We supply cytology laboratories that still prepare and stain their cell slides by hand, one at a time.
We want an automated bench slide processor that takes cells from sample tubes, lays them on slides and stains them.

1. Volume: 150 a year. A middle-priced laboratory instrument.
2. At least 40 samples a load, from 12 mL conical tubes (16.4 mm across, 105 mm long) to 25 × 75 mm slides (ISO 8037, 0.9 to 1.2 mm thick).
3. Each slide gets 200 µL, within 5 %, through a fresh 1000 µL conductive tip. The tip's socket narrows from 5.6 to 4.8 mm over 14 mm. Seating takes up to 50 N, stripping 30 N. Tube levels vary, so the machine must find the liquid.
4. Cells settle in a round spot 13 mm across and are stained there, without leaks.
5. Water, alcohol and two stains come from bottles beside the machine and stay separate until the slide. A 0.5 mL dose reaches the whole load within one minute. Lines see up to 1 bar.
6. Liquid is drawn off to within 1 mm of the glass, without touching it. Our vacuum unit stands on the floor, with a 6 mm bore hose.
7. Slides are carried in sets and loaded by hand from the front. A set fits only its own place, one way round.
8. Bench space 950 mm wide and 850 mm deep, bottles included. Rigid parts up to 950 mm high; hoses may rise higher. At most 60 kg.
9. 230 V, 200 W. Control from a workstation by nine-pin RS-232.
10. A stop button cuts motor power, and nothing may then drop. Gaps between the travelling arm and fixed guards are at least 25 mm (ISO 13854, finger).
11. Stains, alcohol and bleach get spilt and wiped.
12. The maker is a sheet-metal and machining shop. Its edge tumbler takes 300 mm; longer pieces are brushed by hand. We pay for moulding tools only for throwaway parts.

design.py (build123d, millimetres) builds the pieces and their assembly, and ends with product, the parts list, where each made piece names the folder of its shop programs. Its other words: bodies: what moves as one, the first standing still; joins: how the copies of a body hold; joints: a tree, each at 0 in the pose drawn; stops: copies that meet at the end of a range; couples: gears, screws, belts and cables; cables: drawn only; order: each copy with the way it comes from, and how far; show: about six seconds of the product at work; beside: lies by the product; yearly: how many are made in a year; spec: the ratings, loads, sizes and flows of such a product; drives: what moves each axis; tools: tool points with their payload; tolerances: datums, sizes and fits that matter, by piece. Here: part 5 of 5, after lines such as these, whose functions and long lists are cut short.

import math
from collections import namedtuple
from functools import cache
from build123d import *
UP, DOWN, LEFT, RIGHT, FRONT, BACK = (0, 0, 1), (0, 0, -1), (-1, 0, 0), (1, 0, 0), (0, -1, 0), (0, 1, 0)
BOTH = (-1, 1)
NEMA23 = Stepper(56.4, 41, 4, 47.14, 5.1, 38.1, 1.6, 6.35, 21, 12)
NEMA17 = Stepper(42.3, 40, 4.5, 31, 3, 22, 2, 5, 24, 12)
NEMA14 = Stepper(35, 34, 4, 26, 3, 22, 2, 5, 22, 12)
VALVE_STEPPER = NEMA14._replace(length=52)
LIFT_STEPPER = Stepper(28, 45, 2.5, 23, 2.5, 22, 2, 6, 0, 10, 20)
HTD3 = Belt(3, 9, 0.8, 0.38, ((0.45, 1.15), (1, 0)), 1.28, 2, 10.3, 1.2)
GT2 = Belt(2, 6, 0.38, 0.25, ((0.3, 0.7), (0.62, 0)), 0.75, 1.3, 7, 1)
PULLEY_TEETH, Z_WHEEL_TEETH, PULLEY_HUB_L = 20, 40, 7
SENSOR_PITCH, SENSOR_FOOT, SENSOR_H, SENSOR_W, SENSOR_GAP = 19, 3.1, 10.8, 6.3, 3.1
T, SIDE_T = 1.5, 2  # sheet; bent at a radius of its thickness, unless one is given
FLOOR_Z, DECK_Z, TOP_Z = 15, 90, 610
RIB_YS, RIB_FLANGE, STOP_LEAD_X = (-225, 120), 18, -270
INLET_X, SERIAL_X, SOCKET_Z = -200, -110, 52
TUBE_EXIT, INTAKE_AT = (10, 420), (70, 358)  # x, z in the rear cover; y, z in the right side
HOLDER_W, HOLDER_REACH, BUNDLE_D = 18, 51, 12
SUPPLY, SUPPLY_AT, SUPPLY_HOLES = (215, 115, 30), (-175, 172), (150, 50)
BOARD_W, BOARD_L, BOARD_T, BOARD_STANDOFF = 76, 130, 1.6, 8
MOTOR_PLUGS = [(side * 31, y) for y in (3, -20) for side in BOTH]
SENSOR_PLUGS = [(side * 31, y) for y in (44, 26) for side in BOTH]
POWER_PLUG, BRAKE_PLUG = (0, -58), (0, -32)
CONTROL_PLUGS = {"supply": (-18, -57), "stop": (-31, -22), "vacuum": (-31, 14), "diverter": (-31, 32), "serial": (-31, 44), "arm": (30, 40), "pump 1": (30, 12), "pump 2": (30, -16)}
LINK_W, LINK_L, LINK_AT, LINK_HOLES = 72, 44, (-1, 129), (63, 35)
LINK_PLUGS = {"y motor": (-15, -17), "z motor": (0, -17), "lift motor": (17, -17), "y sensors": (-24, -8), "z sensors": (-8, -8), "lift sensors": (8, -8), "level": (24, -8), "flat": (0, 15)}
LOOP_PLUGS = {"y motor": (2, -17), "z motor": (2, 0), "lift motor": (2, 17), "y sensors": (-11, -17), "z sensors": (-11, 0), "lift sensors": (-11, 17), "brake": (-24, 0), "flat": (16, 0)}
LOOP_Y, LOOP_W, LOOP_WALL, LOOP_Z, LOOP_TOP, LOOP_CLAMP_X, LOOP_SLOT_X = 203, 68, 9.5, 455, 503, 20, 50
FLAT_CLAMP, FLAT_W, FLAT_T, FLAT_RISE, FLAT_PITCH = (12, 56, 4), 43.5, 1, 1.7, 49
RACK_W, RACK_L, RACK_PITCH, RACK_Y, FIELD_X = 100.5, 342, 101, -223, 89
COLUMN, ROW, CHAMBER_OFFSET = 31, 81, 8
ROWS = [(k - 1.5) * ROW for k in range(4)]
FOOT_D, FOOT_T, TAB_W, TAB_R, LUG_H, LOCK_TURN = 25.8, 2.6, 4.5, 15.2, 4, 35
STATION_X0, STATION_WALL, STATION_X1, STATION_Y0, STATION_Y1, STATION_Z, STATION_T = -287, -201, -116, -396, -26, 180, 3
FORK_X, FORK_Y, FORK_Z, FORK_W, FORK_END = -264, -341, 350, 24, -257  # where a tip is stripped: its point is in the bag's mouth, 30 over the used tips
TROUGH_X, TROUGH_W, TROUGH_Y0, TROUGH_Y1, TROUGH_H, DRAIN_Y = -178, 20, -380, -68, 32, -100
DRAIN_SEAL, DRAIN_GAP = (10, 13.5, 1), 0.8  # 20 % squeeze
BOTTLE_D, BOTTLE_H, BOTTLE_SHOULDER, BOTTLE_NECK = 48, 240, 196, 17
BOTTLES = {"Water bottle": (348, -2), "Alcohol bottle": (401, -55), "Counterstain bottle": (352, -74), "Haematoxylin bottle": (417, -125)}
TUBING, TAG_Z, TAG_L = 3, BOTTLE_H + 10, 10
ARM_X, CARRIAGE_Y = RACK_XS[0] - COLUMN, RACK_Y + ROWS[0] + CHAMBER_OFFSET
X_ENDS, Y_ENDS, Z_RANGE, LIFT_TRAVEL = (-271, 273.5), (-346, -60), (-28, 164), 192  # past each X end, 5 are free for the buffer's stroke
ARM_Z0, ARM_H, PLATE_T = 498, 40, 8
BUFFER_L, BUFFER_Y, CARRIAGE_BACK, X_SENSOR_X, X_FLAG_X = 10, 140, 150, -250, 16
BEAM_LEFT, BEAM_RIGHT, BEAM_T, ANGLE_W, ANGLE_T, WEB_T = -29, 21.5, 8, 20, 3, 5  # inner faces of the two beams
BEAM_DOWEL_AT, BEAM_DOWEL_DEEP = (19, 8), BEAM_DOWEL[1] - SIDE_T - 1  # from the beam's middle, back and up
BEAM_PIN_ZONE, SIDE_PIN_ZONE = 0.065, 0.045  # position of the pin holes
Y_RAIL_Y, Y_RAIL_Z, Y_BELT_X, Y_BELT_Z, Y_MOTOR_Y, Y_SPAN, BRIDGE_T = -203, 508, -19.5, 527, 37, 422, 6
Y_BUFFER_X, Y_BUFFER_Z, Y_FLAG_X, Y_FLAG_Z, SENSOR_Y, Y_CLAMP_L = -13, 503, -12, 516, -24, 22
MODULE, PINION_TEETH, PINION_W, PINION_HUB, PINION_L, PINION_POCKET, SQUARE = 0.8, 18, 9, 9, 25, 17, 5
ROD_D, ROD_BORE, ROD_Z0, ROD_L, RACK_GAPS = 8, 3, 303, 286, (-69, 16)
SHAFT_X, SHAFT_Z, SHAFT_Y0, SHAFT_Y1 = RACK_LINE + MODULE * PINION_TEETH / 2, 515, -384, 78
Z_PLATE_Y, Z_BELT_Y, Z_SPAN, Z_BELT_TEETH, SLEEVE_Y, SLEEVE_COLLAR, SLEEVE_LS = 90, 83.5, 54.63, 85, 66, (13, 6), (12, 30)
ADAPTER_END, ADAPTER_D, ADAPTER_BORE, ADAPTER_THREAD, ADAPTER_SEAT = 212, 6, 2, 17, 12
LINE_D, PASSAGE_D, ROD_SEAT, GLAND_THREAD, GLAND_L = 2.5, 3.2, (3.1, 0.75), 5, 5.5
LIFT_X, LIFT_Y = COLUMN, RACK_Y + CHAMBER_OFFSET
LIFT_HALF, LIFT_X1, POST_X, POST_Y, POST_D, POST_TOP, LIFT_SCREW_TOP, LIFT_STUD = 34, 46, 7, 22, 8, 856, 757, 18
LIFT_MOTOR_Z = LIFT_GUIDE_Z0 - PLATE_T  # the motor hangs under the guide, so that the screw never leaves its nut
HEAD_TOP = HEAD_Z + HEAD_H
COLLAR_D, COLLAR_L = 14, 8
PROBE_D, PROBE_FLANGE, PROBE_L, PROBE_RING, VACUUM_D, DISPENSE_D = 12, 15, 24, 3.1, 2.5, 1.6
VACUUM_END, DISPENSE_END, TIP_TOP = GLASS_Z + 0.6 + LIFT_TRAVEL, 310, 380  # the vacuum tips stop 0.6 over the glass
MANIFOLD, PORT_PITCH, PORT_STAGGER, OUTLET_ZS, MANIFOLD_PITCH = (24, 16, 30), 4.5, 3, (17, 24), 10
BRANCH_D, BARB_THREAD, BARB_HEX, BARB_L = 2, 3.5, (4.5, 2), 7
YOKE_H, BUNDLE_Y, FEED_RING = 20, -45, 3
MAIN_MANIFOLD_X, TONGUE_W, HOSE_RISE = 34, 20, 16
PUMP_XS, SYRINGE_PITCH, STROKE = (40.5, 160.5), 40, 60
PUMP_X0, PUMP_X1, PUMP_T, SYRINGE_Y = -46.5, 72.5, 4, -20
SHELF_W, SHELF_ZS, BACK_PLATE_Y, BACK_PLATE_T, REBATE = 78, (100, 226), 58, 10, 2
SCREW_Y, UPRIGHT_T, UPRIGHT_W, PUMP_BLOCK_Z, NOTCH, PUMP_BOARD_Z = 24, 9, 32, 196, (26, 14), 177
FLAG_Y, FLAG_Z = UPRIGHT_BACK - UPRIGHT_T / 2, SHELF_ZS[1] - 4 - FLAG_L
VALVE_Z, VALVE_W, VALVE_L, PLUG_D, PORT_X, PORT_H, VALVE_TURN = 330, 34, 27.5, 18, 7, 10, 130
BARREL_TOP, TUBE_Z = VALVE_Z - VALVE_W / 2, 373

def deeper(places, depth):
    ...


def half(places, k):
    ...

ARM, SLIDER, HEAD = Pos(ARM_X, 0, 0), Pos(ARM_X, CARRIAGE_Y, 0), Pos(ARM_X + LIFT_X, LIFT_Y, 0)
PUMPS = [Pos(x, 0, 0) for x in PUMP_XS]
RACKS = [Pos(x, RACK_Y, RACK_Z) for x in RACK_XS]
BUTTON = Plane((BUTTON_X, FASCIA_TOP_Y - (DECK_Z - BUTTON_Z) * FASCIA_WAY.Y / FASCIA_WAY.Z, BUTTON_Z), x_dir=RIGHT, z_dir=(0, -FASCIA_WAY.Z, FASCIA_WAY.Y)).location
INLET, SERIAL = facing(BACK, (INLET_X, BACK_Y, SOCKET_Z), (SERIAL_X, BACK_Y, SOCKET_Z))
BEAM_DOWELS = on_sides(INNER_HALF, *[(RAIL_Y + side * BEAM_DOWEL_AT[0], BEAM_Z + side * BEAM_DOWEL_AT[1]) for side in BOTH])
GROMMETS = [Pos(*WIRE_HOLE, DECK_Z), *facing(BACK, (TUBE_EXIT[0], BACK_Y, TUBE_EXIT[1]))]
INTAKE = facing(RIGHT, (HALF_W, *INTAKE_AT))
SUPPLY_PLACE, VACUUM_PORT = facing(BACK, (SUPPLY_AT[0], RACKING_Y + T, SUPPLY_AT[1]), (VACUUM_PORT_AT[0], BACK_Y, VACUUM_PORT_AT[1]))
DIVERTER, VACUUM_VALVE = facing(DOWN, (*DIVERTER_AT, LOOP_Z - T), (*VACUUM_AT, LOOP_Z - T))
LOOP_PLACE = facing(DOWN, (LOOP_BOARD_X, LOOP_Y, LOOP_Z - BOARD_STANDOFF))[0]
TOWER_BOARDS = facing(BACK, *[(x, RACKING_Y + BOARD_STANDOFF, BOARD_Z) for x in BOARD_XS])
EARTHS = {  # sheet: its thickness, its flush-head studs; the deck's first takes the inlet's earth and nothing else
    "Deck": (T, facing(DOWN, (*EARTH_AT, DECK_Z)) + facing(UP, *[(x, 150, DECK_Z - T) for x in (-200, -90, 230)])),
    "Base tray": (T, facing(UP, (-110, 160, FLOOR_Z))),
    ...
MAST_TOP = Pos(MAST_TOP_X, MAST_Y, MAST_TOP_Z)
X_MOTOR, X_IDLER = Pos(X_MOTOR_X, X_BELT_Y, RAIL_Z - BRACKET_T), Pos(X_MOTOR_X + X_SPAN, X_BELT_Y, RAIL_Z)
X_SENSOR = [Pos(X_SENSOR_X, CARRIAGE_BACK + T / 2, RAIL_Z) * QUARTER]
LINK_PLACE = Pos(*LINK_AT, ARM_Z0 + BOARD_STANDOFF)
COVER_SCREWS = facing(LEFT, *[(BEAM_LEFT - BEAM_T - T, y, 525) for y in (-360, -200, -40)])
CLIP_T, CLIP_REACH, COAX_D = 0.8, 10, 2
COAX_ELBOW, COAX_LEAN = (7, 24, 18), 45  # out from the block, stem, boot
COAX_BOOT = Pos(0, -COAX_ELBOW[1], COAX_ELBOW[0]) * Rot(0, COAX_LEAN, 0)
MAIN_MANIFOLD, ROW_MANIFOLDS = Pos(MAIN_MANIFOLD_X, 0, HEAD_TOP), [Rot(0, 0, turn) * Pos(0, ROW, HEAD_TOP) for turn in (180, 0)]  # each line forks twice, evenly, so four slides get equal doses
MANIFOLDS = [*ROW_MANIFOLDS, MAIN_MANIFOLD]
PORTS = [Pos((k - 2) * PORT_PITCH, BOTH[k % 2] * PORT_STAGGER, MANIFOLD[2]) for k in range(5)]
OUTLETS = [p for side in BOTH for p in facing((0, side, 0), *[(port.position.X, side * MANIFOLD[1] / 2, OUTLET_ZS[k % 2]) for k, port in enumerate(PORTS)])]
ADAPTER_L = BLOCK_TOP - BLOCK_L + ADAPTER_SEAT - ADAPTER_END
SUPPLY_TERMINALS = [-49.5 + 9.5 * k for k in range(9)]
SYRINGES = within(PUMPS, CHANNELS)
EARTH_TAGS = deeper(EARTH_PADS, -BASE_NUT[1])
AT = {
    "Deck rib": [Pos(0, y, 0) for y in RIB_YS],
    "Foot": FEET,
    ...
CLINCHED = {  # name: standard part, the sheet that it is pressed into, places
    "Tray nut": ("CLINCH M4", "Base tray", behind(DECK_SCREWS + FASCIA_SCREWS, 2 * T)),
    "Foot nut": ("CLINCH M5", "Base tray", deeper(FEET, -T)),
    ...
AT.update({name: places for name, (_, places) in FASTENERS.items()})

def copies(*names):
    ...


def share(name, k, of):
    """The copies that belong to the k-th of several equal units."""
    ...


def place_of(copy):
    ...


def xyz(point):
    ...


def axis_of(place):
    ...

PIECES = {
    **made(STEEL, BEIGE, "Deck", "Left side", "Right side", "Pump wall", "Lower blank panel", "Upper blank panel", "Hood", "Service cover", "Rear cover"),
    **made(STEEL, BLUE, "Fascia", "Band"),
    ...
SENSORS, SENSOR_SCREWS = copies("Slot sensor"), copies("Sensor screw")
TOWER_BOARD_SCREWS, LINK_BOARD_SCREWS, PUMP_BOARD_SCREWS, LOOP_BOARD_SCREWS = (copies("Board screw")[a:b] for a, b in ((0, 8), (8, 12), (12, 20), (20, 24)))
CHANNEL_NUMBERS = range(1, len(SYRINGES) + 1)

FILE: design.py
BODIES = {
    "frame": copies("Base tray"),
    "arm": copies("X rail block", "X carriage", "X belt lug", "X belt clamp", "X flag", "X block screw", "Lug screw", "X clamp screw", "X flag screw", "Link board")
    + copies("Left beam", "Right beam", "Arm nose", "Arm cover", "Left beam screw", "Right beam screw", "Left nose screw", "Right nose screw", "Arm cover screw", "Coax clip", "Root dowel", "Nose dowel")
    + copies("Y rail", "Y rail screw", "Y motor bridge", "Bridge screw", "Y motor", "Y motor screw", "Y idler sleeve", "Y idler screw", "Y belt", "Y buffer")
    + copies("Z motor plate", "Z plate screw", "Z motor", "Z motor screw", "Z belt", "Shaft bearing outer ring")
    + copies("Lift guide", "Lift guide screw", "Lift motor plate", "Lift plate screw", "Lift motor", "Lift motor screw", "Lift cover", "Lift cover screw")
    + share("Board standoff", 0, 3) + LINK_BOARD_SCREWS + SENSORS[1:2] + SENSOR_SCREWS[2:4] + ["Flat cable clamp-2"] + share("Flat clamp screw", 1, 2) + copies("Moving clamp nut"),
    "carriage": copies("Y rail block", "Y carriage", "Y block screw", "Y belt clamp", "Y clamp screw", "Y flag", "Z guide", "Z guide screw", "Pinion bush", "Bush set screw"),
    "pipettor": copies("Z rod", "Rod cap", "Cap set screw", "Insulating block", "Block set screw", "Tip adapter", "Adapter lock nut", "Coax plug", "Plug lock nut", "Contact spring", "Line ferrule", "Line gland"),
    "head": copies("Head bar", "Lift screw", "Lift screw nut", "Lift post", "Post set screw", "Stop collar", "Collar set screw", "Probe holder", "Probe set screw", "Vacuum tip", "Dispense tip", "Manifold", "Manifold screw", "Inlet barb", "Branch barb", "Bundle yoke", "Tube peg"),
    "x rotor": copies("X motor shaft", "X pulley", "X pulley set screw"),
    "x idler": copies("X idler"),
    "y rotor": copies("Y motor shaft", "Y pulley", "Y pulley set screw"),
    "y idler": copies("Y idler"),
    "z pinion": copies("Z pinion"),
    "z shaft": copies("Z shaft", "Front sleeve", "Rear sleeve", "Sleeve set screw", "Z wheel", "Z wheel set screw", "Z shim", "Shaft bearing inner ring"),
    "z rotor": copies("Z motor shaft", "Z pulley", "Z pulley set screw"),
    **{f"plunger {n}": [c for name in ("Plunger carriage", "Pump rail block", "Pump block screw", "Lead nut", "Lead nut screw", "Plunger flag", "Syringe plunger", "Plunger thumb screw") for c in share(name, n - 1, 4)] for n in CHANNEL_NUMBERS},
    **{f"lead screw {n}": [f"Lead screw-{n}"] for n in CHANNEL_NUMBERS},
    **{f"valve {n}": [f"Valve motor shaft-{n}", f"Valve plug-{n}"] for n in CHANNEL_NUMBERS},
}


def joined(name, host, how):
    """Each copy to its own host, where the hosts share them evenly."""
    hosts = copies(host)
    return [[copy, hosts[k], how] for k in range(len(hosts)) for copy in share(name, k, len(hosts))]


JOINS = [
    *[join for name, (_, sheet, _) in CLINCHED.items() for join in joined(name, sheet, "press")],
    *joined("Deck rib", "Base tray", "weld"),  # spot welds
    *joined("Tube rack back", "Tube rack", "weld"),  # TIG stitches on the outer corners, dressed flush
    *joined("Mains inlet", "Deck", "snap"),
    *joined("Y flag", "Y carriage", "glue"),
    *joined("Beam dowel", "X beam", "press"),
    *joined("Beam diamond pin", "X beam", "press"),
    *joined("Root dowel", "X carriage", "press"),
    *joined("Nose dowel", "Arm nose", "press"),
    ["Shaft bearing outer ring-1", "Arm nose-1", "glue"],  # retaining compound
    ["Shaft bearing outer ring-2", "Z motor plate-1", "glue"],
    ["Shaft bearing inner ring-1", "Front sleeve-1", "press"],
    ["Shaft bearing inner ring-2", "Rear sleeve-1", "press"],
    *joined("Vacuum tip", "Probe holder", "glue"),
    *joined("Dispense tip", "Probe holder", "glue"),
    *joined("Tube peg", "Bundle yoke", "press"),
    *joined("Plunger flag", "Plunger carriage", "glue"),
    *joined("Rack locator", "Platform", "press"),
    *joined("Rack key pin", "Platform", "press"),
    *joined("Key blank", "Rack base", "press"),
    *joined("Chamber seal", "Settling chamber", "press"),
    *joined("Tube rack pin", "Tip stand", "press"),
    *joined("Rack base", "Platform", "rests"),
    *joined("Tube rack", "Tube tray", "rests"),
    *joined("Sample tube", "Tube tray", "rests"),  # its point stands on the tray, through the rack
    *[["Tip tray-1", sleeve, "snap"] for sleeve in copies("Snap sleeve")],
    *joined("Pipette tip", "Tip tray", "rests"),
]

X_RANGE, Y_RANGE = [x - ARM_X for x in X_ENDS], [y - CARRIAGE_Y for y in Y_ENDS]


def slide(name, on, moves, copy, axis, span, **more):
    return {"name": name, "type": "slide", "on": on, "moves": moves, "at": xyz(copy), "axis": axis, "range": list(span), **more}


def hinge(name, on, copy, axis, **more):
    return {"name": name, "type": "hinge", "on": on, "moves": name, "at": xyz(place_of(copy)), "axis": axis, **more}


JOINTS = [
    slide("x", "frame", "arm", place_of("X rail block-1"), RIGHT, X_RANGE, after={"z": Z_RANGE[1]}),
    slide("y", "arm", "carriage", place_of("Y rail block-1"), BACK, Y_RANGE),
    slide("z", "carriage", "pipettor", SLIDER * Pos(0, 0, SHAFT_Z), UP, Z_RANGE),
    slide("lift", "arm", "head", HEAD * Pos(0, 0, SHAFT_Z), UP, (-LIFT_TRAVEL, 0)),
    hinge("x rotor", "frame", "X pulley-1", UP),
    hinge("x idler", "frame", "X idler-1", UP),
    hinge("y rotor", "arm", "Y pulley-1", UP),
    hinge("y idler", "arm", "Y idler-1", UP),
    hinge("z pinion", "carriage", "Z pinion-1", BACK),
    hinge("z shaft", "arm", "Z wheel-1", BACK),
    hinge("z rotor", "arm", "Z pulley-1", BACK),
    *[slide(f"plunger {n}", "frame", f"plunger {n}", place_of(f"Pump rail block-{n}"), UP, (-STROKE, 0)) for n in CHANNEL_NUMBERS],
    *[hinge(f"lead screw {n}", "frame", f"Lead screw-{n}", DOWN) for n in CHANNEL_NUMBERS],
    *[hinge(f"valve {n}", "frame", f"Valve plug-{n}", BACK, range=[0, VALVE_TURN]) for n in CHANNEL_NUMBERS],
]
STOPS = [
    *[{"joint": "x", "at": at, "between": ["X carriage-1", buffer]} for at, buffer in zip(X_RANGE, copies("X buffer"))],
    *[{"joint": "y", "at": at, "between": ["Y carriage-1", buffer]} for at, buffer in zip(Y_RANGE, copies("Y buffer"))],
    *[{"joint": "z", "at": at, "between": [piece, "Z guide-1"]} for at, piece in zip(Z_RANGE, copies("Rod cap", "Insulating block"))],
    *[{"joint": "lift", "at": 0, "between": [collar, "Lift motor plate-1"]} for collar in share("Stop collar", 0, 2)],
    *[{"joint": "lift", "at": -LIFT_TRAVEL, "between": [collar, "Lift guide-1"]} for collar in share("Stop collar", 1, 2)],
    *[{"joint": f"valve {n}", "at": at, "between": [f"Valve plug-{n}", f"Valve body-{n}"]} for n in CHANNEL_NUMBERS for at in (0, VALVE_TURN)],
    *[{"joint": f"plunger {n}", "at": at, "between": [f"Plunger carriage-{n}", f"{shelf}-{(n + 1) // 2}"]} for n in CHANNEL_NUMBERS for at, shelf in ((-STROKE, "Pump foot"), (0, "Pump shelf"))],
]
SCREW_LEAD = 2
COUPLES = [
    {"follows": "x rotor", "drive": "x", "ratio": 360 / (PULLEY_TEETH * HTD3.pitch), "between": ["X pulley-1", "X belt clamp-1"], "belt": "X belt-1"},
    {"follows": "x idler", "drive": "x rotor", "ratio": 1, "between": ["X idler-1", "X pulley-1"], "belt": "X belt-1"},
    {"follows": "y rotor", "drive": "y", "ratio": 360 / (PULLEY_TEETH * GT2.pitch), "between": ["Y pulley-1", "Y belt clamp-1"], "belt": "Y belt-1"},
    {"follows": "y idler", "drive": "y rotor", "ratio": 1, "between": ["Y idler-1", "Y pulley-1"], "belt": "Y belt-1"},
    {"follows": "z pinion", "drive": "z", "ratio": 360 / (math.pi * MODULE * PINION_TEETH), "between": ["Z pinion-1", "Z rod-1"]},
    {"follows": "z shaft", "drive": "z pinion", "ratio": 1, "between": ["Z shaft-1", "Z pinion-1"]},  # no gears: a square shaft that slides in a square hole
    {"follows": "z rotor", "drive": "z shaft", "ratio": Z_WHEEL_TEETH / PULLEY_TEETH, "between": ["Z pulley-1", "Z wheel-1"], "belt": "Z belt-1"},
    *[{"follows": f"lead screw {n}", "drive": f"plunger {n}", "ratio": 360 / SCREW_LEAD, "between": [f"Lead screw-{n}", f"Lead nut-{n}"], "unit": True} for n in CHANNEL_NUMBERS],
]
DRIVES = [
    {"joint": "x", "by": copies("X motor", "X motor shaft"), "rated": 28, "peak": 55, "speed": 400},
    {"joint": "y", "by": copies("Y motor", "Y motor shaft"), "rated": 30, "peak": 60, "speed": 300},
    {"joint": "z", "by": copies("Z motor", "Z motor shaft"), "rated": 45, "peak": 90, "speed": 200},
    {"joint": "lift", "by": copies("Lift motor", "Lift screw"), "rated": 30, "peak": 50, "speed": 100, "brake": True},
    *[{"joint": f"plunger {n}", "by": [f"Pump motor-{n}", f"Lead screw-{n}"], "rated": 100, "peak": 180, "speed": 20} for n in CHANNEL_NUMBERS],
    *[{"joint": f"valve {n}", "by": [f"Valve motor-{n}", f"Valve motor shaft-{n}"], "rated": 0.2, "peak": 0.4, "speed": 520} for n in CHANNEL_NUMBERS],
]


# ---------------------------------------------------------------- cables and tubes
def cable(d, finish, *legs, bend=0):
    """Straight runs with round bends; each leg is a body and its corners. A wide bend gives a free arch."""
    corners = [(body, Vector(xyz(p))) for body, points in legs for p in points]
    through = [(*corners[0], corners[1][1] - corners[0][1])]
    for k, ((_, a), (body, b), (_, c)) in enumerate(zip(corners, corners[1:], corners[2:])):
        reach = max(bend, 4 * d) * math.tan(math.radians((b - a).get_angle(c - b)) / 2)
        before, after = (min(reach, leg.length * (0.9 if end else 0.49)) for leg, end in ((b - a, k == 0), (c - b, k == len(corners) - 3)))
        through += [(body, b - (b - a).normalized() * before, b - a), (body, b + (c - b).normalized() * after, c - b)]
    through.append((*corners[-1], corners[-1][1] - corners[-2][1]))
    return {"d": d, "finish": finish, "through": [[body, xyz(p), xyz(way.normalized())] for body, p, way in through]}


def lead(d, finish, *corners):
    return cable(d, finish, ("frame", corners))


def arm_lead(d, *corners):
    return cable(d, "black rubber", ("arm", [ARM * Pos(*p) for p in corners]))


def plug(board, spot, rise=32):
    """From a corner over a board's plug down into it."""
    return [board * Pos(*spot, rise), board * Pos(*spot, BOARD_T)]


def link_plug(name, z):
    x, y = LINK_AT[0] + LINK_PLUGS[name][0], LINK_AT[1] + LINK_PLUGS[name][1]
    return [(x, y, LINK_PLACE.position.Z + BOARD_T), (x, y, z)]


def along_the_beam(name, z, y, low):
    return [*link_plug(name, z), (SHAFT_X + 24, 108, z), (SHAFT_X + 24, 84, z), (BEAM_SIDE, 60, z), (BEAM_SIDE, LIFT_Y + y, z), (BEAM_SIDE, LIFT_Y + y, low)]


def loop_lead(d, name, spot, k):
    """From a plug of the arm's drive board to its like on the loop board."""
    return lead(d, "grey rubber", *plug(ARM_BOARD, spot, 92 + 4 * k)[::-1], *plug(LOOP_PLACE, LOOP_PLUGS[name], 50 + 4 * k))


def ring_of(place, radius, count, k, *heights):
    """The k-th of several lines that pass side by side through one opening."""
    return [place * Rot(0, 0, 360 * k / count) * Pos(radius, 0, z) for z in heights]


def supply_terminal(k, reach):
    return [SUPPLY_PLACE * Pos(SUPPLY[0] / 2 + x, SUPPLY_TERMINALS[k], 18.5) for x in (reach, -6)]


def through_deck(k, rise):
    return ring_of(GROMMETS[0], 4.5, 5, k, SOCKET_Z - DECK_Z, rise)


def at_tag(tag, reach=14):
    return [tag * Pos(18 + x, 0, 2.3) for x in (reach, 0)]


def bond(start, end, *way):
    return lead(2.5, EARTH_FINISH, *at_tag(start)[::-1], *way, *at_tag(end))


def pump_leads(n):
    board, x, side = AT["Drive board"][1 + n // 2], SYRINGES[n].position.X, BOTH[n % 2]
    (valve_motor, encoder), (plunger_motor, home) = list(zip(MOTOR_PLUGS, SENSOR_PLUGS))[n % 2::2]  # a driver sees only the sensor plug of its own channel
    edge, level, over = x + side * 26, SHELF_ZS[1] - 1.5, SHELF_ZS[1] + PLATE_T + 24
    return [
        lead(3, "black rubber", (x, SCREW_Y + NEMA14.side / 2, over), (x, 108, over), *plug(board, plunger_motor)),
        lead(3, "black rubber", (x, 25, VALVE_Z - NEMA14.side / 2), (x, 25, 286), (x, 120, 286), *plug(board, valve_motor, 44)),
        lead(2, "grey rubber", (x, VALVE_STEPPER.length + VALVE_STEPPER.encoder - T, VALVE_Z), (x, 130, VALVE_Z), *plug(board, encoder, 54)),
        lead(2, "grey rubber", (x + side * 9, FLAG_Y + SENSOR_W / 2, level), (x + side * 9, FLAG_Y + 10.5, level), (edge, FLAG_Y + 10.5, level), (edge, 102, level - 30), *plug(board, home, 26)),
    ]


def from_valve(n, side, y):
    x = SYRINGES[n].position.X + side * PORT_X
    return [(x, SYRINGE_Y, VALVE_Z + VALVE_W / 2 + PORT_H), (x, SYRINGE_Y, TUBE_Z), (x, y, TUBE_Z)]


def intake_tube(n, bottle_at, *arch):
    outside, inside = ring_of(INTAKE[0], 5, 4, n, 22, -40)
    return cable(TUBING, TUBE_FINISH, ("frame", [(*bottle_at, 6), (*bottle_at, BOTTLE_H + 4), (*bottle_at, BOTTLE_H + 40), *arch, outside, inside]), bend=60), lead(TUBING, TUBE_FINISH, *from_valve(n, 1, 56 + 5 * n), ring_of(INTAKE[0], 5, 4, n, -80)[0], inside)


def out_at_back(k):
    return ring_of(GROMMETS[1], 4.5, 6, k, -50, 20)


def in_groove(y, z):
    return [MAST_TOP * Pos(x, y, z) for x in (-30, -12, HOLDER_REACH - BUNDLE_D / 2)]


def up_through_holder(x):
    return [MAST_TOP * Pos(x, 0, z) for z in (-45, -12, 22)]


def hose(d, *corners, bend=0):
    return cable(d, TUBE_FINISH, ("head", [HEAD * p for p in corners]), bend=bend)


def feed(port):
    """From the end of the wrap straight down in front of the lift's guide, without slack, and under the guard rail across to the main manifold."""
    inlet, spot = MAIN_MANIFOLD * PORTS[port], (Rot(0, 0, FEED_TURNS[port]) * Pos(FEED_RING, 0, 0)).position
    down = [Pos(POST_X + spot.X, BUNDLE_Y + spot.Y, z) for z in (POST_TOP - YOKE_H, LIFT_MOTOR_Z - COLLAR_L)]
    return hose(TUBING, *down, inlet * Pos(0, 0, BARB_L + HOSE_RISE), inlet * Pos(0, 0, BARB_L))


def arch_hose(port, k):
    """One arch from the main manifold to the manifold of a pair of rows; front and rear are mirror images, and the upper tier goes over the lower."""
    outlet, inlet = MAIN_MANIFOLD * half(OUTLETS, k)[port], ROW_MANIFOLDS[k] * PORTS[::BOTH[k]][port]
    bend, crest = outlet * Pos(0, 0, BARB_L + 14), inlet * Pos(0, 0, BARB_L + HOSE_RISE + OUTLET_ZS[port % 2] - OUTLET_ZS[0])
    return hose(TUBING, outlet * Pos(0, 0, BARB_L), bend, Pos(bend.position.X, BOTH[k] * ROW / 2, crest.position.Z), crest, inlet * Pos(0, 0, BARB_L))


def branch(port, manifold, k):
    """One short bend from a manifold to a tip of the bundle next to it; the upper tier serves the far tips, and the middle port the vacuum."""
    side, outlet = BOTH[k], manifold * half(OUTLETS, k)[port]
    reach = PROBE_RING * math.sqrt(0.5) * (port != 2)
    x, y = math.copysign(reach, port - 2), side * (ROW / 2 + BOTH[port % 2] * reach)
    return hose(BRANCH_D, outlet * Pos(0, 0, BARB_L), outlet * Pos(0, 0, BARB_L + 4), *[manifold * Pos(x, y, z) for z in (OUTLET_ZS[port % 2], TIP_TOP - HEAD_TOP)])


TUBE_FINISH, LINE_FINISH, EARTH_FINISH = "#c8c2b0 plastic", "#b4b0b0 plastic", "#8fb430 plastic"
ARM_BOARD, CONTROL = TOWER_BOARDS
FAR_AXES = (("y", 0), ("z", 1), ("lift", 3))  # and their channels on the arm's drive board
LOOP_END, FLAT_LOW, FLAT_HIGH = -204, LOOP_Z + FLAT_RISE, LOOP_TOP + FLAT_RISE  # the loop's end rolls from x = -293 to -20
MAINS_EARTH, DECK_LEFT, DECK_MIDDLE, DECK_RIGHT, TRAY_TAG, LEFT_TAG, RIGHT_TAG, UPPER_TAG, WALL_TAG, SERVICE_TAG, REAR_TAG, HOOD_TAG = EARTH_TAGS
COAX_X, COAX_Z = BEAM_LEFT - BEAM_T - T - CLIP_T - COAX_D / 2 - 0.2, COVER_SCREWS[1].position.Z - CLIP_REACH
COAX_LOOP = ((COAX_X, -226, COAX_Z), (COAX_X - 5, -226, 484), (-90, -200, 400), (-92, -195, 315), (-66, -265, 308))  # it drops from its clip, and swings out only under the guard rail
BEAM_SIDE, FLAT_END = BEAM_RIGHT + WEB_T + 2, ARM * Pos(X_FLAG_X + 10, LOOP_Y, FLAT_HIGH)
ENCODER_Z = LIFT_MOTOR_Z - LIFT_STEPPER.length - LIFT_STEPPER.brake - LIFT_STEPPER.encoder / 2
ROD_TOP, BUNDLE_TOP = SLIDER * Pos(0, 0, ROD_Z0 + ROD_L), HEAD * Pos(POST_X, BUNDLE_Y, POST_TOP)
FEED_TURNS = (198, 126, 270, 54, 342)  # where each port's hose lies in a ring of five
INTAKE_ARCHES = (((392, 5, 310), (412, 30, 360), (375, 66, 376)), ((428, -50, 315), (436, -20, 392), (385, 60, 386)), ((372, -70, 310), (425, -30, 370), (380, 64, 372)), ((450, -120, 305), (468, -70, 392), (400, 50, 392)))

# Supply rails
#   Mains 100 to 240 V: inlet with switch and T4A fuse -> power supply; its earth goes to a stud of its own in the deck.
#   Bonding leads run from three more studs in the deck to the supply, the base tray, the tower's sides and wall and the service cover,
#   and from the sides to the rear cover and the hood.
#   24 V, 8.8 A from the power supply -> control board, fuse 6.3 A -> two relays in series -> the three drive boards.
#   The stop button breaks both coils and the path that charges the drives' capacitors: a resettable fuse of 0.3 A, a transistor that is off
#   until the controller turns it on, and 10 ohms (2.2 A at most). It is on for 100 ms, 5 J in the resistor if the rail is shorted. The controller
#   closes the relays only when the drives are charged by then and the point between the contacts is dead, which shows that neither has welded.
#   5 V, 0.5 A from a step-down module on the control board and on each drive board: controller, bus driver, sensors and encoders.
# Drive boards: one 4-core cable for 24 V and the RS-485 bus, and four TMC5240 drivers each (rated 2.1 A a phase, 3 A peak; set to each
#   motor's 1.5 or 1 A, and to half of that at rest). Each loses 1.5 W at most into the board's planes, makes its own steps and counts its own encoder.
#   Board 1: X motor, encoder and home sensor by leads of their own; Y, Z and lift motors, their encoders, the Y home sensor, the lift's
#   brake (24 V, 0.15 A) and the level signal by plugged leads to the loop board, and on by the flat cable to the link board.
#   The flat cable has 34 ways of 26 AWG (1 A each), two for each coil lead of Y and Z, and a plug at each end.
#   The link board senses the liquid through the coaxial lead; its oscillator runs into the controller's counter input.
#   Boards 2 and 3: valve motors with their encoders on channels 1 and 2, plunger motors with their home sensors on 3 and 4. A plunger's driver senses
#   its load, and ends the stroke when a blocked line raises it.
#   After switching on and after each stop, Z, the lift and the valves home first, against their stops, by their encoders.
# Control board: stop button, RS-232 socket to the workstation, buzzer, and a transistor and a two-core lead each for the diverter and the vacuum valve (0.13 A).
#   It biases the idle RS-485 bus to 0.4 V; on every board a resistor keeps the bus driver off while the controller is in reset.
# The lift's brake closes without current. The rod weighs 1.3 N, and its motor's detent torque holds 5 N.
# The vacuum pump and its waste bottle are a unit of their own, on the floor; their hose goes on the port in the rear cover.
WIRES = [
    *[lead(2.5, colour, INLET * Pos(x, 14, -32), INLET * Pos(x, 14, -52 - 6 * k), *through_deck(k, 40 + 8 * k), *supply_terminal(8 - k, 24 + 8 * k)) for k, (x, colour) in enumerate(((-7, "#6b4226 plastic"), (7, "#2a56b0 plastic")))],
    lead(2.5, EARTH_FINISH, INLET * Pos(0, -11.5, -32), INLET * Pos(0, -11.5, -58), (INLET_X + 26, 180, 74), *at_tag(MAINS_EARTH, 28)),
    lead(2.5, EARTH_FINISH, *at_tag(DECK_MIDDLE)[::-1], (-30, 110, 130), *supply_terminal(6, 40)),
    bond(DECK_MIDDLE, TRAY_TAG, (-58, 175, 125), *through_deck(2, 35)[::-1], (-70, 178, 36)),
    bond(DECK_LEFT, LEFT_TAG, (-168, 180, 125), (-290, 182, 140)),
    bond(DECK_LEFT, SERVICE_TAG, (-160, 130, 120), (-100, 170, 170), (-24, 205, 130)),
    bond(DECK_RIGHT, RIGHT_TAG, (280, 182, 130)),
    bond(DECK_RIGHT, WALL_TAG, (262, 120, 130), (256, 30, 150)),
    bond(LEFT_TAG, REAR_TAG, (-290, 200, 200), (-246, 222, 400)),
    bond(UPPER_TAG, HOOD_TAG, (296, 226, 590)),
    *[lead(2.5, colour, *supply_terminal(k, 22 + 2 * k)[::-1], (-45 + 2 * k, 108 + 2 * k, 230), (-45 + 2 * k, 108 + 2 * k, 330), *plug(CONTROL, (CONTROL_PLUGS["supply"][0] + x, CONTROL_PLUGS["supply"][1]), 50 + 2 * k))
      for k, x, colour in ((0, -2, "#c0281e plastic"), (3, 2, "black plastic"))],
    lead(4, "grey rubber", BUTTON * Pos(0, 0, -32), BUTTON * Pos(0, 0, -52), (STOP_LEAD_X, -300, SOCKET_Z), (STOP_LEAD_X, 160, SOCKET_Z), *through_deck(3, 90), *plug(CONTROL, CONTROL_PLUGS["stop"], 60)),
    lead(4, "grey rubber", SERIAL * Pos(0, 0, -9), SERIAL * Pos(0, 0, -28), *through_deck(4, 70), *plug(CONTROL, CONTROL_PLUGS["serial"], 44)),
    *[lead(3.5, "black rubber", valve * Pos(0, 0, 46), valve * Pos(0, 0, 66), (-100, y, 370), *plug(CONTROL, CONTROL_PLUGS[name], y - 96)) for valve, name, y in ((DIVERTER, "diverter", 150), (VACUUM_VALVE, "vacuum", 158))],
    lead(4, "grey rubber", *plug(CONTROL, CONTROL_PLUGS["arm"], 80)[::-1], *plug(ARM_BOARD, POWER_PLUG, 80)),
    *[lead(4, "grey rubber", *plug(CONTROL, CONTROL_PLUGS[f"pump {k}"], 80 + 10 * k)[::-1], *plug(AT["Drive board"][k], POWER_PLUG, 58 + 10 * k)) for k in (1, 2)],
    lead(3, "black rubber", X_MOTOR * Pos(NEMA23.side / 2, 0, -30), X_MOTOR * Pos(52, 0, -30), *plug(ARM_BOARD, MOTOR_PLUGS[2], 72)),
    lead(2, "grey rubber", X_MOTOR * Pos(NEMA23.side / 2 - 3, 0, -47), X_MOTOR * Pos(42, 0, -47), *plug(ARM_BOARD, SENSOR_PLUGS[2], 60)),
    lead(2, "grey rubber", X_SENSOR[0] * Pos(SENSOR_PITCH / 2, -SENSOR_W / 2, 1.5), X_SENSOR[0] * Pos(SENSOR_PITCH / 2, -26, 1.5), (X_SENSOR_X + 26, 160, 380), *plug(ARM_BOARD, SENSOR_PLUGS[2], 66)),
    *[loop_lead(3, f"{axis} motor", MOTOR_PLUGS[n], k) for k, (axis, n) in enumerate(FAR_AXES)],
    *[loop_lead(2, f"{axis} sensors", SENSOR_PLUGS[n], k + 3) for k, (axis, n) in enumerate(FAR_AXES)],
    loop_lead(2.5, "brake", BRAKE_PLUG, 6),
    cable(FLAT_T, "#8a8a90 plastic", ("frame", [*plug(LOOP_PLACE, LOOP_PLUGS["flat"], 20)[::-1], (-20, LOOP_Y, LOOP_Z - 28), (-10, LOOP_Y, LOOP_Z - 12), (LOOP_SLOT_X, LOOP_Y, LOOP_Z - 12), (LOOP_SLOT_X, LOOP_Y, FLAT_LOW), (LOOP_CLAMP_X, LOOP_Y, FLAT_LOW)])),
    cable(FLAT_T, "#8a8a90 plastic", ("frame", [(LOOP_CLAMP_X, LOOP_Y, FLAT_LOW), (LOOP_END, LOOP_Y, FLAT_LOW)]), ("arm", [(LOOP_END, LOOP_Y, FLAT_HIGH), FLAT_END]), bend=23),
    cable(FLAT_T, "#8a8a90 plastic", ("arm", [FLAT_END, FLAT_END * Pos(10, 0, 0), FLAT_END * Pos(10, 0, 26), *[ARM * Pos(*p) for p in link_plug("flat", FLAT_HIGH + 26)[::-1]]])),
    arm_lead(3, *link_plug("y motor", 536), (-22, 96, 560), (-22, Y_MOTOR_Y + NEMA17.side / 2, 560)),
    arm_lead(2, *link_plug("y sensors", 540), (-26, 100, 590), (Y_BELT_X, 76, 590), (Y_BELT_X, Y_MOTOR_Y + NEMA17.side / 2 - 3, 590)),
    arm_lead(2, *link_plug("y sensors", 524), (-23, 100, 524), (-20, 76, 511), (-14, 0, 511), (-14, SENSOR_Y + SENSOR_W / 2, 510)),
    arm_lead(3, *link_plug("z motor", SHAFT_Z + Z_SPAN - NEMA17.side / 2)),
    arm_lead(2, *link_plug("z sensors", 534), (SHAFT_X, 144, 534), (SHAFT_X, 144, SHAFT_Z + Z_SPAN - NEMA17.side / 2 + 3)),
    arm_lead(3, *along_the_beam("lift motor", 536.5, 44, 470), (BEAM_SIDE, LIFT_Y + LIFT_STEPPER.side / 2, 470)),  # six cores: the motor and its brake
    arm_lead(2, *along_the_beam("lift sensors", 533, 52, 462), (BEAM_SIDE, LIFT_Y + 24, 462), (BEAM_SIDE, LIFT_Y + 24, ENCODER_Z), (BEAM_SIDE, LIFT_Y + 11, ENCODER_Z)),
    cable(COAX_D, "black rubber", ("arm", [ARM * Pos(*p) for p in (*link_plug("level", 526), (COAX_X + 6, 126, 526), (COAX_X, 100, COAX_Z), (COAX_X, 60, COAX_Z), (COAX_X, -205, COAX_Z), *COAX_LOOP)]),
          ("pipettor", [AT["Coax plug"][0] * COAX_BOOT * Pos(0, 0, COAX_ELBOW[2] + run) for run in (16, 0)]), bend=60),
    *[wire for n in range(len(SYRINGES)) for wire in pump_leads(n)],
]
TUBES = [  # each is stretched over its barb or tip, or held in its fitting or vacuum tip
    *[tube for n, (spot, arch) in enumerate(zip(BOTTLES.values(), INTAKE_ARCHES)) for tube in intake_tube(n, spot, *arch)],
    lead(TUBING, TUBE_FINISH, *from_valve(0, -1, 140), DIVERTER * Pos(35, 0, 60), DIVERTER * Pos(35, 0, 9), DIVERTER * Pos(11, 0, 9)),  # pump 1 feeds the pipettor or the rinse tips
    lead(TUBING, TUBE_FINISH, DIVERTER * Pos(0, 11, 9), DIVERTER * Pos(0, 28, 9), (TUBE_EXIT[0], 158, TUBE_EXIT[1]), *out_at_back(0), (-92, 260, 500), (-92, 256, 600)),
    lead(LINE_D, TUBE_FINISH, DIVERTER * Pos(-11, 0, 9), DIVERTER * Pos(-36, 0, 9), (TUBE_EXIT[0] + 14, 168, TUBE_EXIT[1]), *out_at_back(1), (12, 256, 600)),
    *[lead(TUBING, TUBE_FINISH, *from_valve(n, -1, 120), *out_at_back(n + 1), (x, 260, 500), (x, 256, 600)) for n, x in ((1, -26), (2, 20), (3, 46))],
    cable(TUBING, LINE_FINISH, ("frame", [(-92, 256, 600), (-92, 254, 622), (-20, 232, 725), *in_groove(-2, 9)]), bend=80),
    cable(TUBING, LINE_FINISH, ("frame", [(-26, 256, 600), (-26, 254, 640), (-18, 240, 715), *in_groove(2, 9)]), bend=80),
    cable(TUBING, LINE_FINISH, ("frame", [(20, 256, 600), (20, 254, 640), (18, 258, 750), (28, 258, 824), (36, 225, 824), MAST_TOP * Pos(-8, 3, 13), in_groove(3, 13)[-1]]), bend=80),  # arches from back to front, so that it stays open
    cable(TUBING, LINE_FINISH, ("frame", [(46, 256, 600), (46, 254, 640), (58, 232, 690), *up_through_holder(30), (70, 226, 830), (98, 226, 835), MAST_TOP * Pos(HOLDER_REACH - 4, 0, 19)]), bend=80),
    lead(TUBING, TUBE_FINISH, VACUUM_PORT * Pos(0, 0, -20), VACUUM_PORT * Pos(0, 0, -50), VACUUM_VALVE * Pos(35, 0, 9), VACUUM_VALVE * Pos(11, 0, 9)),  # the valve opens only while the head aspirates
    lead(TUBING, TUBE_FINISH, VACUUM_VALVE * Pos(-11, 0, 9), VACUUM_VALVE * Pos(-40, 0, 9), (150, 150, 430), (TUBE_EXIT[0], 150, TUBE_EXIT[1]), *out_at_back(5), (-154, 260, 470), (-154, 256, 600)),
    cable(TUBING, LINE_FINISH, ("frame", [(-154, 256, 600), (-154, 254, 630), (-132, 250, 735), (-72, 238, 820), (-10, 226, 806), *in_groove(-2, 13)]), bend=120),
    cable(LINE_D, LINE_FINISH, ("frame", [(12, 256, 600), (12, 254, 640), (50, 230, 690), *up_through_holder(17), (62, 212, 850), (10, 70, 910)]),
          ("pipettor", [(-45, -150, 932), (-88, -320, 890), ROD_TOP * Pos(0, 0, 206), ROD_TOP * Pos(0, 0, 20), SLIDER * Pos(0, 0, ADAPTER_END + ADAPTER_L)]), bend=200),
    cable(BUNDLE_D, "#d8d2dc plastic", ("frame", [MAST_TOP * Pos(HOLDER_REACH, 0, z) for z in (-7, 20, 85)] + [(58, 110, 915)]),
          ("head", [(0, -50, 958), (-48, -255, 972), BUNDLE_TOP * Pos(0, 0, 35), BUNDLE_TOP * Pos(0, 0, -YOKE_H)]), bend=200),
    *[feed(port) for port in range(len(PORTS))],
    *[arch_hose(port, k) for port in range(len(PORTS)) for k in range(2)],
    *[branch(port, manifold, k) for port in range(len(PORTS)) for manifold in ROW_MANIFOLDS for k in range(2)],
    cable(10, "#8f8680 rubber", ("frame", [(TROUGH_X, DRAIN_Y, STATION_Z - DRAIN_GAP - 25), (TROUGH_X, DRAIN_Y, 120), (TROUGH_X, -13, 120), (-310, -13, 120), (-350, -13, 95), (-354, -11, 76)]), bend=32),  # drain hose
]
CABLES = WIRES + TUBES


# ---------------------------------------------------------------- order of assembly
def put(names, way=UP, travel=60, **more):
    return [{"put": list(names), "from": list(way), "travel": travel, **more}]


def steered(names, *moves):
    return [{"put": list(names), "path": [list(move) for move in moves]}]


def inserted(names, sense=1, travel=45):
    """Screws, nuts and pins go in along their own axes."""
    ways = {}
    for copy in names:
        ways.setdefault(tuple(sense * c + 0.0 for c in axis_of(place_of(copy))), []).append(copy)
    return [step for way, group in ways.items() for step in put(group, way, travel)]


def screws(*names):
    return [step for name in names for step in inserted(copies(name))]


def clinched(sheet):
    """A sheet's nuts and studs are pressed in; each earth stud gets its tag and nuts."""
    pressed = [step for name, (part, host, _) in CLINCHED.items() if host == sheet for step in inserted(copies(name), 1 if "CLINCH" in part else -1, 12)]
    hosts = [host for host, (_, studs) in EARTHS.items() for _ in studs]
    return pressed + [step for name in ("Earth base nut", "Earth tag", "Earth nut") for step in inserted([copy for copy, host in zip(copies(name), hosts) if host == sheet], 1, 20)]


def unit(name, steps, way=UP, travel=150, **more):
    """Built aside, then put in as one."""
    return [{"group": name, "steps": steps}, *put([f"@{name}"], way, travel, **more)]


def first(*names):
    return [{"put": copies(*names)}]


def sheet(name, way=UP, travel=150, then=()):
    return unit(name.lower(), first(name) + clinched(name) + list(then), way, travel)


def wound(name):
    return [{"put": copies(name), "in_place": "wound"}]


def motor(axis):
    return first(f"{axis} motor", f"{axis} motor shaft") + inserted(copies(f"{axis} pulley")) + screws(f"{axis} pulley set screw")


def bearing(k):
    return inserted([copies(ring)[k] for ring in ("Shaft bearing outer ring", "Shaft bearing inner ring")], -1)


def sensors(a, b):
    return inserted(SENSORS[a:b]) + inserted(SENSOR_SCREWS[2 * a:2 * b])


def flat_clamp(k):
    return put(share("Flat cable clamp", k, 2)) + inserted(share("Flat clamp screw", k, 2))


def manifold(k):
    inlets = copies("Inlet barb")[k * len(PORTS):]
    barbs = inlets[:len(PORTS)] + share("Branch barb", k, len(ROW_MANIFOLDS)) if k < len(ROW_MANIFOLDS) else inlets
    return unit(f"manifold {k + 1}", [{"put": share("Manifold", k, len(MANIFOLDS))}, *inserted(barbs)]) + inserted(share("Manifold screw", k, len(MANIFOLDS)))


def pump(k):
    def own(*names):
        return [copy for name in names for copy in share(name, k, len(PUMPS))]

    back = [{"put": own("Pump back")}, *put(own("Pump rail"), FRONT), *inserted(own("Pump rail screw")), *put(own("Pump rail block"), UP, 70), *put(own("Plunger carriage"), FRONT),
            *[step for name in ("Pump block screw", "Plunger flag", "Lead nut", "Lead nut screw") for step in inserted(own(name))]]
    shelf = [{"put": own("Pump shelf")}, *put(own("Pump motor", "Lead screw"), UP, 120), *inserted(own("Pump motor screw")), *sensors(2 + 2 * k, 4 + 2 * k)]
    plate = [{"put": own("Pump plate")}, *put(own("Valve motor", "Valve motor shaft"), BACK), *inserted(own("Valve motor screw")), *put(own("Valve body", "Valve plug"), FRONT), *inserted(own("Valve screw")),
             *put(own("Syringe barrel", "Syringe ferrule", "Syringe plunger"), DOWN, 240)]
    return unit(f"pump {k + 1}", [
        *back, *put(own("Pump foot"), FRONT), *unit(f"pump shelf {k + 1}", shelf), *inserted(own("Pump back screw")), *unit(f"pump front {k + 1}", plate, FRONT), *inserted(own("Pump shelf screw")),
        *inserted(own("Plunger thumb screw")), *inserted(share("Board standoff", k + 1, 3)), *inserted([f"Drive board-{k + 2}"]), *inserted(PUMP_BOARD_SCREWS[4 * k:4 * k + 4])], FRONT)


def rack(k):
    def own(name):
        return share(name, k, len(RACKS))

    locks = [step for chamber, seal in zip(own("Settling chamber"), own("Chamber seal"))
             for step in unit(chamber.lower(), [{"put": [chamber]}, *put([seal], DOWN, 10)], UP, 40, turn={"at": xyz(place_of(chamber)), "axis": UP, "angle": LOCK_TURN})]
    return unit(f"rack {k + 1}", [
        {"put": own("Rack base")}, *put(own("Key blank"), DOWN), *put(own("Rack top")), *inserted(own("Rack screw")), *put(own("Rack handle")), *inserted(own("Handle screw")),
        *put(own("Microscope slide")), *locks], UP, 60)


BASE = [
    *first("Base tray"), *put(copies("Deck rib"), UP, 90), *inserted(copies("Grommet")[2:]), *clinched("Base tray"), *put(copies("Foot"), DOWN), *screws("Foot screw"),
    *sheet("Deck", then=[*screws("Mains inlet", "Serial socket", "Socket screw", "Socket nut"), *inserted(["Grommet-1"])]), *screws("Deck screw"),
    *unit("fascia", first("Fascia") + screws("Stop button", "Stop button nut"), FRONT), *screws("Fascia screw"),
]
X_AXIS = [
    *first("X beam"), *screws("Beam dowel", "Beam diamond pin"), *put(copies("X rail")), *screws("X rail screw"), *put(copies("X rail block"), LEFT, 300),
    *sheet("X motor bracket", BACK, then=sensors(0, 1)), *sheet("X idler bracket", BACK, then=[*put(copies("X idler", "X idler sleeve")), *screws("X idler screw")]), *screws("Bracket screw"),
    *unit("x motor", motor("X"), DOWN), *screws("X motor screw"), *wound("X belt"),
]
TOWER = [
    *sheet("Left side", then=[*inserted(["X buffer-1"]), *inserted(["Buffer screw-1"])]), *inserted(share("Side screw", 0, 2)),
    *unit("x axis", X_AXIS, RIGHT), *inserted(share("Beam screw", 0, 2)),
    *sheet("Cable shelf", RIGHT, then=[*screws("Diverter valve", "Diverter screw", "Vacuum valve", "Vacuum valve screw", "Loop board"), *inserted(LOOP_BOARD_SCREWS), *flat_clamp(0)]), *inserted(share("Cable shelf screw", 0, 2)),
    *sheet("Right side", RIGHT, then=[*screws("Intake grommet"), *inserted(["X buffer-2"]), *inserted(["Buffer screw-2"])]),
    *steered(share("Side screw", 1, 2), (0, 0, 20), (-40, 0, 0), (0, 260, 0)), *inserted(share("Beam screw", 1, 2)), *inserted(share("Cable shelf screw", 1, 2)),
    *sheet("Pump wall", FRONT, then=[*put(copies("Lower blank panel", "Upper blank panel"), FRONT), *screws("Blank screw")]), *screws("Wall screw"),
    *put(copies("Band"), FRONT), *screws("Band screw"),
    {"group": "board tray", "steps": [*first("Board tray"), *clinched("Board tray"), *screws("Power supply", "Supply screw"), *put(["Drive board-1", "Control board-1"], BACK), *inserted(TOWER_BOARD_SCREWS)]},
    *steered(["@board tray"], (0, 0, 16), (0, 260, 0)), *screws("Board tray screw"),
]
Z_DRIVE = [
    *first("Z motor plate"), *bearing(1),
    *unit("z wheel", [*first("Rear sleeve"), *put(copies("Z wheel"), BACK), *screws("Z wheel set screw"), *put(copies("Z shim"), BACK)], FRONT),
    *unit("z motor", motor("Z"), BACK), *screws("Z motor screw"), *wound("Z belt"),
]
X_CARRIAGE = [
    *first("X carriage"), *screws("Root dowel"), *put(copies("X belt lug"), DOWN), *screws("Lug screw"), *sensors(1, 2), *inserted(["Y buffer-2"]),
    *inserted(share("Board standoff", 0, 3)), *put(copies("Link board")), *inserted(LINK_BOARD_SCREWS), *unit("z drive", Z_DRIVE), *screws("Z plate screw"),
]
LEFT_BEAM = [
    *first("Left beam"), *put(copies("Y rail"), RIGHT), *screws("Y rail screw"), *put(copies("Y rail block"), FRONT, 90),
    *unit("y carriage", [*first("Y carriage"), *screws("Y flag")], RIGHT), *screws("Y block screw"),
    *unit("nose", [*first("Arm nose"), *screws("Nose dowel"), *bearing(0), *inserted(["Y buffer-1"]), *put(copies("Y idler", "Y idler sleeve")), *screws("Y idler screw"), *put(copies("Front sleeve"), BACK)], RIGHT), *screws("Left nose screw"),
]
LIFT = [
    *first("Right beam"), *put(copies("Lift guide"), RIGHT), *screws("Lift guide screw"),
    *unit("lift motor", [*first("Lift motor plate"), *put(copies("Lift motor"), DOWN), *screws("Lift motor screw")], DOWN), *screws("Lift plate screw"),
]
STAINING_HEAD = [
    *first("Head bar"),
    *[step for k in range(len(ROWS)) for step in unit(f"probe {k + 1}", [{"put": share("Probe holder", k, 4)}, *put(share("Vacuum tip", k, 4) + share("Dispense tip", k, 4), UP, 100)])], *screws("Probe set screw"),
    *[step for k in range(len(MANIFOLDS)) for step in manifold(k)],
]
ARM_STEPS = [
    *unit("x carriage", X_CARRIAGE), *screws("X block screw"), *steered(copies("X belt clamp"), (0, 3, 0), (0, 0, -60), (0, 150, 0)), *put(copies("X clamp screw"), BACK, 150),
    *sheet("X flag", BACK, 110, flat_clamp(1)), *put(copies("X flag screw"), BACK, 110),
    *unit("left beam", LEFT_BEAM, LEFT), *screws("Left beam screw"),
    *unit("y motor", [*first("Y motor bridge"), *unit("y motor and pulley", motor("Y")), *screws("Y motor screw")]), *inserted(share("Bridge screw", 0, 2)),
    *wound("Y belt"), *steered(copies("Y belt clamp"), (-3, 0, 0), (0, 0, 60)), *screws("Y clamp screw"),
    *unit("z guide", [*first("Z guide"), *put(copies("Z rod"), UP, 260), *put(copies("Z pinion"), FRONT), *put(copies("Pinion bush"), FRONT), *screws("Bush set screw")], RIGHT), *screws("Z guide screw"),
    *put(copies("Z shaft"), FRONT, 480), *screws("Sleeve set screw"),
    *unit("right beam", LIFT, RIGHT), *screws("Right beam screw", "Right nose screw"), *inserted(share("Bridge screw", 1, 2)),
    *put(copies("Lift cover"), LEFT), *screws("Lift cover screw"), *put(copies("Arm cover"), LEFT), *screws("Coax clip", "Arm cover screw"),
    *put(copies("Rod cap")), *screws("Cap set screw", "Line gland"),
    *unit("tip adapter", [*first("Insulating block"), *put(copies("Line ferrule"), DOWN), *unit("adapter and nut", [*first("Tip adapter"), *put(copies("Adapter lock nut"))], DOWN, 30),
                          *unit("plug and spring", [*first("Coax plug"), *put(copies("Plug lock nut"), RIGHT, 15), *put(copies("Contact spring"), RIGHT, 15)], LEFT, 30)], DOWN, 40), *screws("Block set screw"),
    *put(copies("Lift post"), UP, 280), *put(share("Stop collar", 0, 2), DOWN, 150), *inserted(share("Collar set screw", 0, 2)), *unit("staining head", STAINING_HEAD, DOWN, 40), *inserted(share("Post set screw", 0, 2)),
    *put(copies("Lift screw"), UP, 260), *screws("Lift screw nut"), *put(share("Stop collar", 1, 2), UP, 150), *inserted(share("Collar set screw", 1, 2)),
    *unit("yoke", first("Bundle yoke") + screws("Tube peg")), *inserted(share("Post set screw", 1, 2)),
]
STATION = [
    *screws("Tube rack pin"), *unit("trough", first("Trough") + screws("Drain seal", "Drain barb")), *screws("Trough screw"), *put(copies("Tip carrier")), *screws("Snap sleeve", "Carrier screw"),
    *sheet("Bag frame", LEFT), *screws("Bag frame screw"),
]
COVERS = [
    *sheet("Rear cover", BACK, then=inserted(["Grommet-2"]) + screws("Vacuum port", "Vacuum port nut")), *sheet("Service cover", BACK), *screws("Rear screw"),
    *sheet("Hood", then=[*unit("mast", [*first("Mast"), *put(["Mast nut-1"], DOWN), *put(["Mast washer-1"], DOWN)]), *put(["Mast washer-2"], DOWN), *put(["Mast nut-2"], DOWN), *put(copies("Tube holder")), *screws("Holder set screw")]),
    *screws("Hood screw"),
    *put(copies("Guard rail"), FRONT, 620), *put(copies("Guard pad"), UP, 130), *screws("Guard screw"),
]
ORDER = [
    *BASE, *TOWER, *pump(0), *pump(1), *screws("Pump screw"), *ARM_STEPS,
    *unit("platform", first("Platform") + screws("Rack locator", "Rack key pin"), UP, 60), *screws("Platform screw"),
    *sheet("Tip stand", UP, 60, STATION), *screws("Stand screw"), *put(copies("Tube tray"), UP, 120), *screws("Tube tray screw"),
    *put(copies("Waste bag"), UP, 170), *put(copies("Stripper lid")), *screws("Lid thumb screw"),
    *COVERS, *[step for k in range(len(RACKS)) for step in rack(k)],
    *[step for body, back in zip(copies("Tube rack"), copies("Tube rack back")) for step in unit(body.lower(), [{"put": [body]}, *put([back], BACK, 20)], UP, 200)],
    *put(copies("Sample tube"), UP, 120), *unit("tip tray", first("Tip tray") + screws("Tray knob"), UP, 60), *put(copies("Pipette tip"), UP, 110),
    *put(copies(*BOTTLES)), *put(copies("Bottle cap")), *put(copies("Line tag")),
]

SAMPLE = place_of("Sample tube-6").position
PLUNGERS, VALVE_JOINTS = [f"plunger {n}" for n in CHANNEL_NUMBERS], [f"valve {n}" for n in CHANNEL_NUMBERS]
FILL, MILLILITRE = 36, STROKE / 5
SHOW = [
    {"move": {"z": 120, **dict.fromkeys(PLUNGERS, -FILL)}, "seconds": 0.9},
    {"move": {"x": SAMPLE.X - ARM_X, "y": SAMPLE.Y - CARRIAGE_Y, **dict.fromkeys(VALVE_JOINTS, VALVE_TURN)}, "seconds": 0.6},
    {"move": {"z": Z_RANGE[0]}, "seconds": 0.6},
    {"move": {"plunger 1": -FILL - MILLILITRE}, "seconds": 0.4},
    {"move": {"z": 120}, "seconds": 0.6},
    {"move": {"x": 2 * RACK_PITCH, "y": 3 * ROW}, "seconds": 1},
    {"move": {"z": 0}, "seconds": 0.5},
    {"move": {"plunger 1": -FILL}, "seconds": 0.4},
    {"move": {"z": 60, "lift": 10 - LIFT_TRAVEL}, "seconds": 1},
    {"move": dict.fromkeys(PLUNGERS, 0), "seconds": 0.8},
    {"move": {"lift": -LIFT_TRAVEL}, "seconds": 0.5},
    {"move": {"lift": 0, **dict.fromkeys(VALVE_JOINTS, 0)}, "seconds": 0.9},
    {"move": {"x": 0, "y": 0, "z": 0}, "seconds": 0.7},
]


def pin_holes(places, depth, zone):
    """The X beam's pins set the arm level, so their holes are reamed through the bushes of matched jigs."""
    return {"features": [{"at": xyz(place), "position": zone} for place in deeper(places, depth)]}


TOLERANCES = {"X beam": pin_holes(BEAM_DOWELS, BEAM_DOWEL_DEEP / 2, BEAM_PIN_ZONE), **{name: pin_holes(half(BEAM_DOWELS, k), -SIDE_T / 2, SIDE_PIN_ZONE) for k, name in enumerate(("Left side", "Right side"))}}

product = {
    "name": "Automated cytology slide processor",
    "yearly": 150,
    "pieces": PIECES,
    "bodies": BODIES,
    "joins": JOINS,
    "joints": JOINTS,
    "stops": STOPS,
    "couples": COUPLES,
    "drives": DRIVES,
    "tolerances": TOLERANCES,
    "tools": [
        {"on": "Tip adapter-1", "at": xyz(place_of("Tip adapter-1")), "payload_kg": 0.01},
        {"on": "Head bar-1", "at": xyz(HEAD * Pos(0, 0, VACUUM_END)), "payload_kg": 0.05},
    ],
    "cables": CABLES,
    "order": ORDER,
    "show": SHOW,
    "beside": copies(*BOTTLES, "Bottle cap"),
    "spec": {
        "grams": 52000,
        "loads": [{"on": "Tip tray-1", "newtons": 50, "way": DOWN}, {"on": "Stripper lid-1", "newtons": 30, "way": UP, "at": [FORK_X, FORK_Y + ADAPTER_D / 2 + 1, FORK_Z]}],  # seating a tip, and stripping it
        "volts": 230,
        "watts": 200,
        "flows": [  # one of four like channels; the rest of its way is tubing
            {"of": "water", "bar": 1, "in": xyz(SYRINGES[0] * Pos(PORT_X, SYRINGE_Y, VALVE_Z + VALVE_W / 2 + 5)), "out": xyz(SYRINGES[0] * Pos(0, SYRINGE_Y, BARREL_TOP - 5)), "open": {"valve 1": 0}, "shut": {"valve 1": VALVE_TURN}, "bore": 1},
        ],
    },
}
